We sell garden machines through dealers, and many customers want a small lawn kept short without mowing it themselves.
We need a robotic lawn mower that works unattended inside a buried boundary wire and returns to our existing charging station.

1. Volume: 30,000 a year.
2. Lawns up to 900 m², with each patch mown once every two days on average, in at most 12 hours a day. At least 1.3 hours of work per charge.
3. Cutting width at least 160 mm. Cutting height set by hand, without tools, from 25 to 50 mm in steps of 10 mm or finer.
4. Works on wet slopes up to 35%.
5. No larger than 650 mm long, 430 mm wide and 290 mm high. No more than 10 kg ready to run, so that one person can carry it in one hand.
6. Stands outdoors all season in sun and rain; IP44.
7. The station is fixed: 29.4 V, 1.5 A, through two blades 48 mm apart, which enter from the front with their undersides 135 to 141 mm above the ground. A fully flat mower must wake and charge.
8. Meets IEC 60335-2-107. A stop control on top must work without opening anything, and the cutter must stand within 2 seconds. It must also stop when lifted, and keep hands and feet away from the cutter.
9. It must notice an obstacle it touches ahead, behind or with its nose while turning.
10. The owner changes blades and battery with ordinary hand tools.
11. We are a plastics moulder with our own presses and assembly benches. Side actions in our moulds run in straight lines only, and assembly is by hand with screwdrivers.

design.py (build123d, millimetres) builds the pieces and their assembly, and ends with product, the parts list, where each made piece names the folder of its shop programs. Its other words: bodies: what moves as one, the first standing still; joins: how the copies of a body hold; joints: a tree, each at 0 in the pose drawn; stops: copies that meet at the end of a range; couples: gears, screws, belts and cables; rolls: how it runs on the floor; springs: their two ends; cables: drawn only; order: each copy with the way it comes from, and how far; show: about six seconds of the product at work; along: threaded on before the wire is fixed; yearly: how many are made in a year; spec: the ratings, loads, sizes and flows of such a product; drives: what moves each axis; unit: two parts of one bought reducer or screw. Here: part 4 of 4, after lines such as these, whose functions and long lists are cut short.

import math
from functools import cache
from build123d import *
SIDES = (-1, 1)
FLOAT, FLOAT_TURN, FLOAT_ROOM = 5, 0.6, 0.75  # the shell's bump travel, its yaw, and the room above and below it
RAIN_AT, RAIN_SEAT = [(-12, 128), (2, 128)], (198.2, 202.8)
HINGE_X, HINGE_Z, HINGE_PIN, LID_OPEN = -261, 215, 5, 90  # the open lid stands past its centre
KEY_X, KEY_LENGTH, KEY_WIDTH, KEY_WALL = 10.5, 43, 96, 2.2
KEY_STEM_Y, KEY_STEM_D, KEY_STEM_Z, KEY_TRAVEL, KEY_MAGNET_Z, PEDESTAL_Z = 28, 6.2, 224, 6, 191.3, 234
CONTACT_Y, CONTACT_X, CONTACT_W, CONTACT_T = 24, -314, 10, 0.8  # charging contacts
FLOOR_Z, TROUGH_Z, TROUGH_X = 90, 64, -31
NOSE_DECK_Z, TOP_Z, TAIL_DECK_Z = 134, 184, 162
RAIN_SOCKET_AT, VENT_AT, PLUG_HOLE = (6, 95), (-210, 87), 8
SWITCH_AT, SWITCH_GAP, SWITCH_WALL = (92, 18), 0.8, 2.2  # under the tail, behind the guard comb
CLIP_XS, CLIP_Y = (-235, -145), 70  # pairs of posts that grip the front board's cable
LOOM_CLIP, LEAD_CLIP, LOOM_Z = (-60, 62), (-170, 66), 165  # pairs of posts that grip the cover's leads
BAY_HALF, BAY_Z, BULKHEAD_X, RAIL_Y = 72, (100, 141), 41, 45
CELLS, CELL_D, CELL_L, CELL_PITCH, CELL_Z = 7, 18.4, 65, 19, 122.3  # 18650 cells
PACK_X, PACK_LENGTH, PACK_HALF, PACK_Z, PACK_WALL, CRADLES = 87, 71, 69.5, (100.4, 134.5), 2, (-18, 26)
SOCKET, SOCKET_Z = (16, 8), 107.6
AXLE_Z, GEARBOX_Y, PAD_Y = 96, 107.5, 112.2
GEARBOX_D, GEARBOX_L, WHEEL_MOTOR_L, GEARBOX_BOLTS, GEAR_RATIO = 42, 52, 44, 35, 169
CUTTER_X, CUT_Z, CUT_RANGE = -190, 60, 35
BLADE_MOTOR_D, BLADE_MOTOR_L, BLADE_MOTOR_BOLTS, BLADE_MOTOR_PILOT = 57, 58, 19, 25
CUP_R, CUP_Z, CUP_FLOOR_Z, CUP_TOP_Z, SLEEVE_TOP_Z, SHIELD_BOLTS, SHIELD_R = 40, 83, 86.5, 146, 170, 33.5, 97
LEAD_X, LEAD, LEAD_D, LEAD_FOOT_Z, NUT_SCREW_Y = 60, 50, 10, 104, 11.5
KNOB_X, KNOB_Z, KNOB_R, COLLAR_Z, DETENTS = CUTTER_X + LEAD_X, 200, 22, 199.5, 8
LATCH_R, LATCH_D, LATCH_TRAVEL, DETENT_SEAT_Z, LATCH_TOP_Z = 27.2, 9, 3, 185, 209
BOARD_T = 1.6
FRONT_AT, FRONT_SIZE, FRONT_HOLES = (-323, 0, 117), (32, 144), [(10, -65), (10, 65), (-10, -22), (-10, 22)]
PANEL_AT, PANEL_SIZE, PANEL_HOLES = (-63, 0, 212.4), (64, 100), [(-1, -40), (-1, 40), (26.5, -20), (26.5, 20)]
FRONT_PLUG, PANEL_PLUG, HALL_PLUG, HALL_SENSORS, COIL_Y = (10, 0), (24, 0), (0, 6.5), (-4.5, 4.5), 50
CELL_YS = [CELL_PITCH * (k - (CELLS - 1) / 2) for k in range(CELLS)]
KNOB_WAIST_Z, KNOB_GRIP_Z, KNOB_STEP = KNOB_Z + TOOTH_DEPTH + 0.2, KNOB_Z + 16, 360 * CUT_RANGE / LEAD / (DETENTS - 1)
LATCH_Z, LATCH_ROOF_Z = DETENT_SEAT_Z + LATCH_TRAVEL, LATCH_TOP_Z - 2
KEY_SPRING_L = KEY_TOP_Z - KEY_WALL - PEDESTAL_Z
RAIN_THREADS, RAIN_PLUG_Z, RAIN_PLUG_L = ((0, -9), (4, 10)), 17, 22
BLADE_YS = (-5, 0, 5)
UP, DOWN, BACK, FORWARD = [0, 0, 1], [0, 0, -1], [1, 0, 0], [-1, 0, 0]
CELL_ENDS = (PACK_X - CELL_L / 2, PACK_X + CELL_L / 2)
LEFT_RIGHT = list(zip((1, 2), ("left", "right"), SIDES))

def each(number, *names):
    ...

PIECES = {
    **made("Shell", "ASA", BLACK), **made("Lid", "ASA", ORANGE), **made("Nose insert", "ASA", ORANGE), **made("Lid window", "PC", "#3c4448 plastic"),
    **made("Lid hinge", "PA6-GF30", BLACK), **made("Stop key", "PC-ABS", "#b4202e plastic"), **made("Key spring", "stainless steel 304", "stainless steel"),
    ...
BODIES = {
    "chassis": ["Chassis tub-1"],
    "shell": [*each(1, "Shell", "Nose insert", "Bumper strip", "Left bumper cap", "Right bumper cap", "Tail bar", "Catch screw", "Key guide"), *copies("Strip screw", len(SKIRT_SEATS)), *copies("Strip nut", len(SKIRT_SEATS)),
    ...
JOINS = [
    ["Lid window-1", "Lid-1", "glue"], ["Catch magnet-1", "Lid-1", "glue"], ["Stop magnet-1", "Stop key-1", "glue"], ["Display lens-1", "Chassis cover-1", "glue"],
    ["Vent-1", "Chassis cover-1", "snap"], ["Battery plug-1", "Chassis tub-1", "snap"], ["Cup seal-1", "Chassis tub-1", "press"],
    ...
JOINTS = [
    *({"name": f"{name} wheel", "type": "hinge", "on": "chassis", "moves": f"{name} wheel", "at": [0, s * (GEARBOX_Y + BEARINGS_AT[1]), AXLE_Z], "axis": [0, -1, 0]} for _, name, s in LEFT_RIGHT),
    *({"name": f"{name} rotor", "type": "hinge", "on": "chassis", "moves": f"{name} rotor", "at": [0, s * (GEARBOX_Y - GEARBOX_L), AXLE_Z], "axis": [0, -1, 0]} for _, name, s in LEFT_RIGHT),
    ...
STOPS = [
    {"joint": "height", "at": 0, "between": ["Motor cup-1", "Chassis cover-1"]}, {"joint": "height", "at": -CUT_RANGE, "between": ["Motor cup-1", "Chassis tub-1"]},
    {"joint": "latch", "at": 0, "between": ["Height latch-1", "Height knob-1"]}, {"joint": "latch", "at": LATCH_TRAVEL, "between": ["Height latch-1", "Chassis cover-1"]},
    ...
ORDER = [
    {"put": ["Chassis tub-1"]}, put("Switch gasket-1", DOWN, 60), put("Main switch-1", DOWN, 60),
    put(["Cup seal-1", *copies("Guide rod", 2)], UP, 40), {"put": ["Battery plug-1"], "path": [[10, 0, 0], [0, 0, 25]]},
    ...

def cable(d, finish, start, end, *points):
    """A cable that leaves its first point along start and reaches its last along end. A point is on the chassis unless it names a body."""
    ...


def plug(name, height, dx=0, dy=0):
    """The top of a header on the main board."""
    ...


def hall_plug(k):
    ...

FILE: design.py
def loom_lead(d, finish, start, aside, up, pin, *points):
    """A lead of the cover: from its own points through the clip, and at its place in the loom's loop to the one plug."""
    ways = [(Vector(b) - Vector(a)).cross(Vector(UP)).normalized() for a, b in zip([LOOM[0], *LOOM], [*LOOM[1:], LOOM[-1]])]
    return cable(d, finish, start, DOWN, *points, *(tuple(Vector(p) + way * aside + Vector(0, 0, up)) for p, way in zip(LOOM, ways)), plug("cover", MICRO_FIT, 0, pin))


def pack_lead(d, finish, at_rear, y, z, through):
    way, x = -1 if at_rear else 1, CELL_ENDS[at_rear]
    return cable(d, finish, (way, 0, -0.4), (way, 0, -0.3), (x + way * 0.5, y, z), (x + way * (14 - 6 * at_rear), through, 107.5), (x + way * (21 - 8 * at_rear), through, PACK_Z[0] + PACK_WALL + 1.6 + d / 2))


PH, VH, MICRO_FIT = 6, 9.4, 9.9  # heights of the headers
SHEATH, SIGNAL, RED, DARK = "black rubber", "grey rubber", "red rubber", "black rubber"
LOOM = [(LOOM_CLIP[0] - 2, LOOM_CLIP[1] - 14, LOOM_Z), (*LOOM_CLIP, LOOM_Z), (-48, 86, 160), (-20, 92, 153), (8, 72, 150), (8, 34, 150), (-24, 8, 150), (-62, 6, 150), (-88, 18, 143)]
# Rails: battery 25.2 V (29.4 V full), 8 A peak, through the pack's protection board, the 10 A fuse, the main switch and the drive switch (a MOSFET) to the three drives;
#   5 V 0.5 A from a step-down converter, for the motors' Hall sensors and the buzzer; 3.3 V 0.3 A from a regulator, for the logic and the small boards;
#   29.4 V 1.5 A from the station's sprung blades, through the two contacts, a diode and the charge switch to the battery's side of the main switch.
#   The converter is fed through a diode each from the main switch and from the station, so a mower with a flat battery wakes and charges.
# Wheel motors (1.1 A peak) and blade motor (5.8 A peak): an MCT8316Z each (8 A), by a cable of eight cores: three phases, three Hall signals as encoder, 5 V and ground.
#   The blade motor's cable has two more for its thermistor. The controller holds the wheels by shorted windings.
# Stop key: its magnet, north pole down, over two Hall sensors on the stop board's cable. A press, a broken core or a missing magnet clears a latch, which stays cleared until the controller arms it anew.
#   The latch turns the bridges off, opens the drive switch, and puts a 3.3 ohm resistor across the drives' rail, which slows the disc; from about 600 rpm three MOSFETs short its motor's windings, and it stands within 2 s.
# Bump: two Hall boards, a cable each. Boundary coils and lift sensors: the front board's cable. Tilt: an accelerometer on the main board. Keys and display: the panel's cable (I2C). Rain: two wires through the M8 connector.
# All leads of the cover are tied to one loom with one keyed 20-pole plug; its loop, 280 long, lets the cover lie beside the tub. The shell's two leads have a loop too.
# The cables' plugs on the boards, and their ring terminals under the nuts of contacts and rain electrodes, aren't drawn
CABLES = [
    cable(5, SHEATH, FORWARD, DOWN, (BULKHEAD_X - 6, 0, SOCKET_Z), (18, 8, 123), (0, 32, 135), (-24, 46, 137), plug("battery", VH)),
    *(cable(2.2, RED, UP, DOWN, (SWITCH_AT[0] + s * 3.5, SWITCH_AT[1], TROUGH_Z - SWITCH_GAP + 17), (78, SWITCH_AT[1] + s * 2, 91), (56, 20 + s * 2, 92), (46.8, 20 + s * 2, 103), (45, 21 + s * 2, 120), (30, 36 + s * 2, 127),
            (-10, 64 + s * 2, 127), (-44, 67 + s * 1.5, 130), plug("switch", VH, s * 2)) for s in SIDES),
    *(cable(5, SHEATH, (-0.2, 0, 1), DOWN, (-4, s * 18, AXLE_Z + 20), (-24, s * 21, 136), plug(f"{name} wheel", MICRO_FIT)) for _, name, s in LEFT_RIGHT),
    cable(5, SHEATH, UP, DOWN, (CUTTER_X + 8, -12, CUP_FLOOR_Z + BLADE_MOTOR_L, "cutter"), (-181, -33, 164, "cutter"), (-174, -62, 156, "cutter"), (-140, -88, 128), (-108, -72, 138), plug("disc", MICRO_FIT)),
    cable(4, SIGNAL, BACK, DOWN, (FRONT_AT[0] + FRONT_PLUG[0] + 6, 0, FRONT_AT[2] + BOARD_T + 2.4), (-290, 6, 118), (-272, 32, 110), (-252, 64, 104), *((x, CLIP_Y, 103) for x in CLIP_XS), (-126, 68, 110), (-111, 61, 127),
          plug("front", PH)),
    *(loom_lead(2, finish, BACK, -4.6, s * 1.1, 13.5 + s, (CONTACT_X + 3.5, s * CONTACT_Y, 127.5), (-288, 8 + s * 24, 127), (-262, 44 + s * 10, 142), (-222, 66 + s, 163), (LEAD_CLIP[0], LEAD_CLIP[1] + 2, LOOM_Z + s * 1.1),
                (-122, 62, LOOM_Z + s * 1.1), (-88, 42, LOOM_Z + s * 1.1)) for finish, s in zip((DARK, RED), SIDES)),
    loom_lead(4, SIGNAL, DOWN, -1.7, -2.1, 9, hall_plug(1), (-215, 13, 157), (-206, 52, 160), (LEAD_CLIP[0], LEAD_CLIP[1] - 1, LOOM_Z - 2), (-122, 57, LOOM_Z - 2), (-86, 36, LOOM_Z - 2)),
    loom_lead(4, SIGNAL, DOWN, -1.7, 2.1, 3, (PANEL_AT[0] + PANEL_PLUG[0], 0, PANEL_AT[2] - PH), (-46, 4, 180), (-62, 26, 168)),
    loom_lead(4, SIGNAL, DOWN, 2.4, 2.1, -3, hall_plug(0), (-2, -6, 158), (-30, -6, 162), (-56, 22, 166)),
    loom_lead(4, SIGNAL, DOWN, 2.4, -2.1, -9, hall_plug(2), (2, -68, 157), (-26, -42, 158), (-56, 12, 161)),
    *(cable(1.5, SIGNAL, (0, -1, 0), BACK, (x, y - 3.5, RAIN_SEAT[0] - 2, "shell"), (x - 10, 115 - s, 193, "shell"), (-60, 113 - s, 190), (-104, 111 - s, 189), (-119 + s, 101, 190), (-102, 92 + s, 192), (-60, 95 + s, 198),
            (RAIN_SOCKET_AT[0] - RAIN_PLUG_L, RAIN_SOCKET_AT[1] + s * 0.8, TOP_Z + RAIN_PLUG_Z)) for (x, y), s in zip(RAIN_AT, SIDES)),
    *(loom_lead(1.5, SIGNAL, DOWN, 4.6, s * 0.8, -13.5 + s * 0.8, (RAIN_SOCKET_AT[0] + s, RAIN_SOCKET_AT[1], TOP_Z + RAIN_THREADS[0][1]), (4 + s, 84, 164), (-12, 50 + s, 164), (-42, 34 + s, 165)) for s in SIDES),
    # in the battery: both poles and six balancing leads to the protection board, and from there plus, thermistor and minus to the socket
    *(pack_lead(1.8, finish, k, CELL_YS[-k] * 0.97, CELL_Z - 11.3, CELL_YS[-k] - (2 * k - 1) * CELL_PITCH / 2) for k, finish in enumerate((DARK, RED))),
    *(pack_lead(1, SIGNAL, k % 2 == 0, y + CELL_PITCH / 2, CELL_Z - 3.5, y + CELL_PITCH / 2) for k, y in enumerate(CELL_YS[:-1])),
    *(cable(1.8, finish, BACK, BACK, (PACK_X - PACK_LENGTH / 2 + 10, y, SOCKET_Z), (PACK_X - 12, y, PACK_Z[0] + PACK_WALL + 2.5)) for y, finish in zip(BLADE_YS, (DARK, SIGNAL, RED))),
]

product = {
    "name": "Robotic lawn mower", "yearly": 30000, "pieces": PIECES, "bodies": BODIES, "joins": JOINS, "joints": JOINTS, "stops": STOPS, "order": ORDER, "cables": CABLES,
    "couples": [{"follows": "height", "drive": "knob", "ratio": -LEAD / 360, "between": ["Height nut-1", "Height screw-1"], "unit": True},
                *({"follows": f"{name} rotor", "drive": f"{name} wheel", "ratio": GEAR_RATIO, "between": each(n, "Wheel rotor", "Gearbox output"), "unit": True} for n, name, _ in LEFT_RIGHT)],
    "springs": [{"copy": "Detent spring-1", "from": ["chassis", [KNOB_X, -LATCH_R, DETENT_SEAT_Z]], "to": ["latch", [KNOB_X, -LATCH_R, LATCH_ROOF_Z]]},
                *({"copy": f"Key spring-{n}", "from": ["shell", [KEY_X, s * KEY_STEM_Y, PEDESTAL_Z]], "to": ["stop key", [KEY_X, s * KEY_STEM_Y, PEDESTAL_Z + KEY_SPRING_L]]} for n, _, s in LEFT_RIGHT)],
    "drives": [*({"joint": f"{name} wheel", "by": each(n, "Wheel motor", "Wheel rotor"), "rated": 2.5, "peak": 4.5, "speed": 180, "brake": False} for n, name, _ in LEFT_RIGHT),
               {"joint": "disc", "by": ["Blade motor-1", "Blade rotor-1"], "rated": 0.2, "peak": 0.35, "speed": 21000, "brake": False}],
    "rolls": {"along": FORWARD, "wheels": [*([f"{name} wheel", f"Tyre-{n}"] for n, name, _ in LEFT_RIGHT), *([f"{name} caster wheel", f"Caster wheel-{n}"] for n, name, _ in LEFT_RIGHT)]},
    "show": [{"move": {"lid": LID_OPEN}, "seconds": 0.8}, {"move": {"latch": LATCH_TRAVEL}, "seconds": 0.2}, {"move": {"knob": 5 * KNOB_STEP}, "seconds": 0.8}, {"move": {"latch": 0}, "seconds": 0.2},
             {"move": {"lid": 0}, "seconds": 0.7},
             {"move": {"roll": 600, "disc": -2880}, "seconds": 2.5, "steady": True}, {"move": {"bump.slide": FLOAT}, "seconds": 0.2},
             {"move": {"roll": 400, "disc": -4320, "bump.slide": 0}, "seconds": 1}, {"move": {"stop": KEY_TRAVEL}, "seconds": 0.3}, {"move": {"stop": 0}, "seconds": 0.3}],
    "spec": {"size": [593, 390, 260], "grams": 8500, "volts": 25.2, "watts": 50, "ip": 44, "run_hours": 1.3, "use": "outdoor, wet", "rpm": 3500},
}
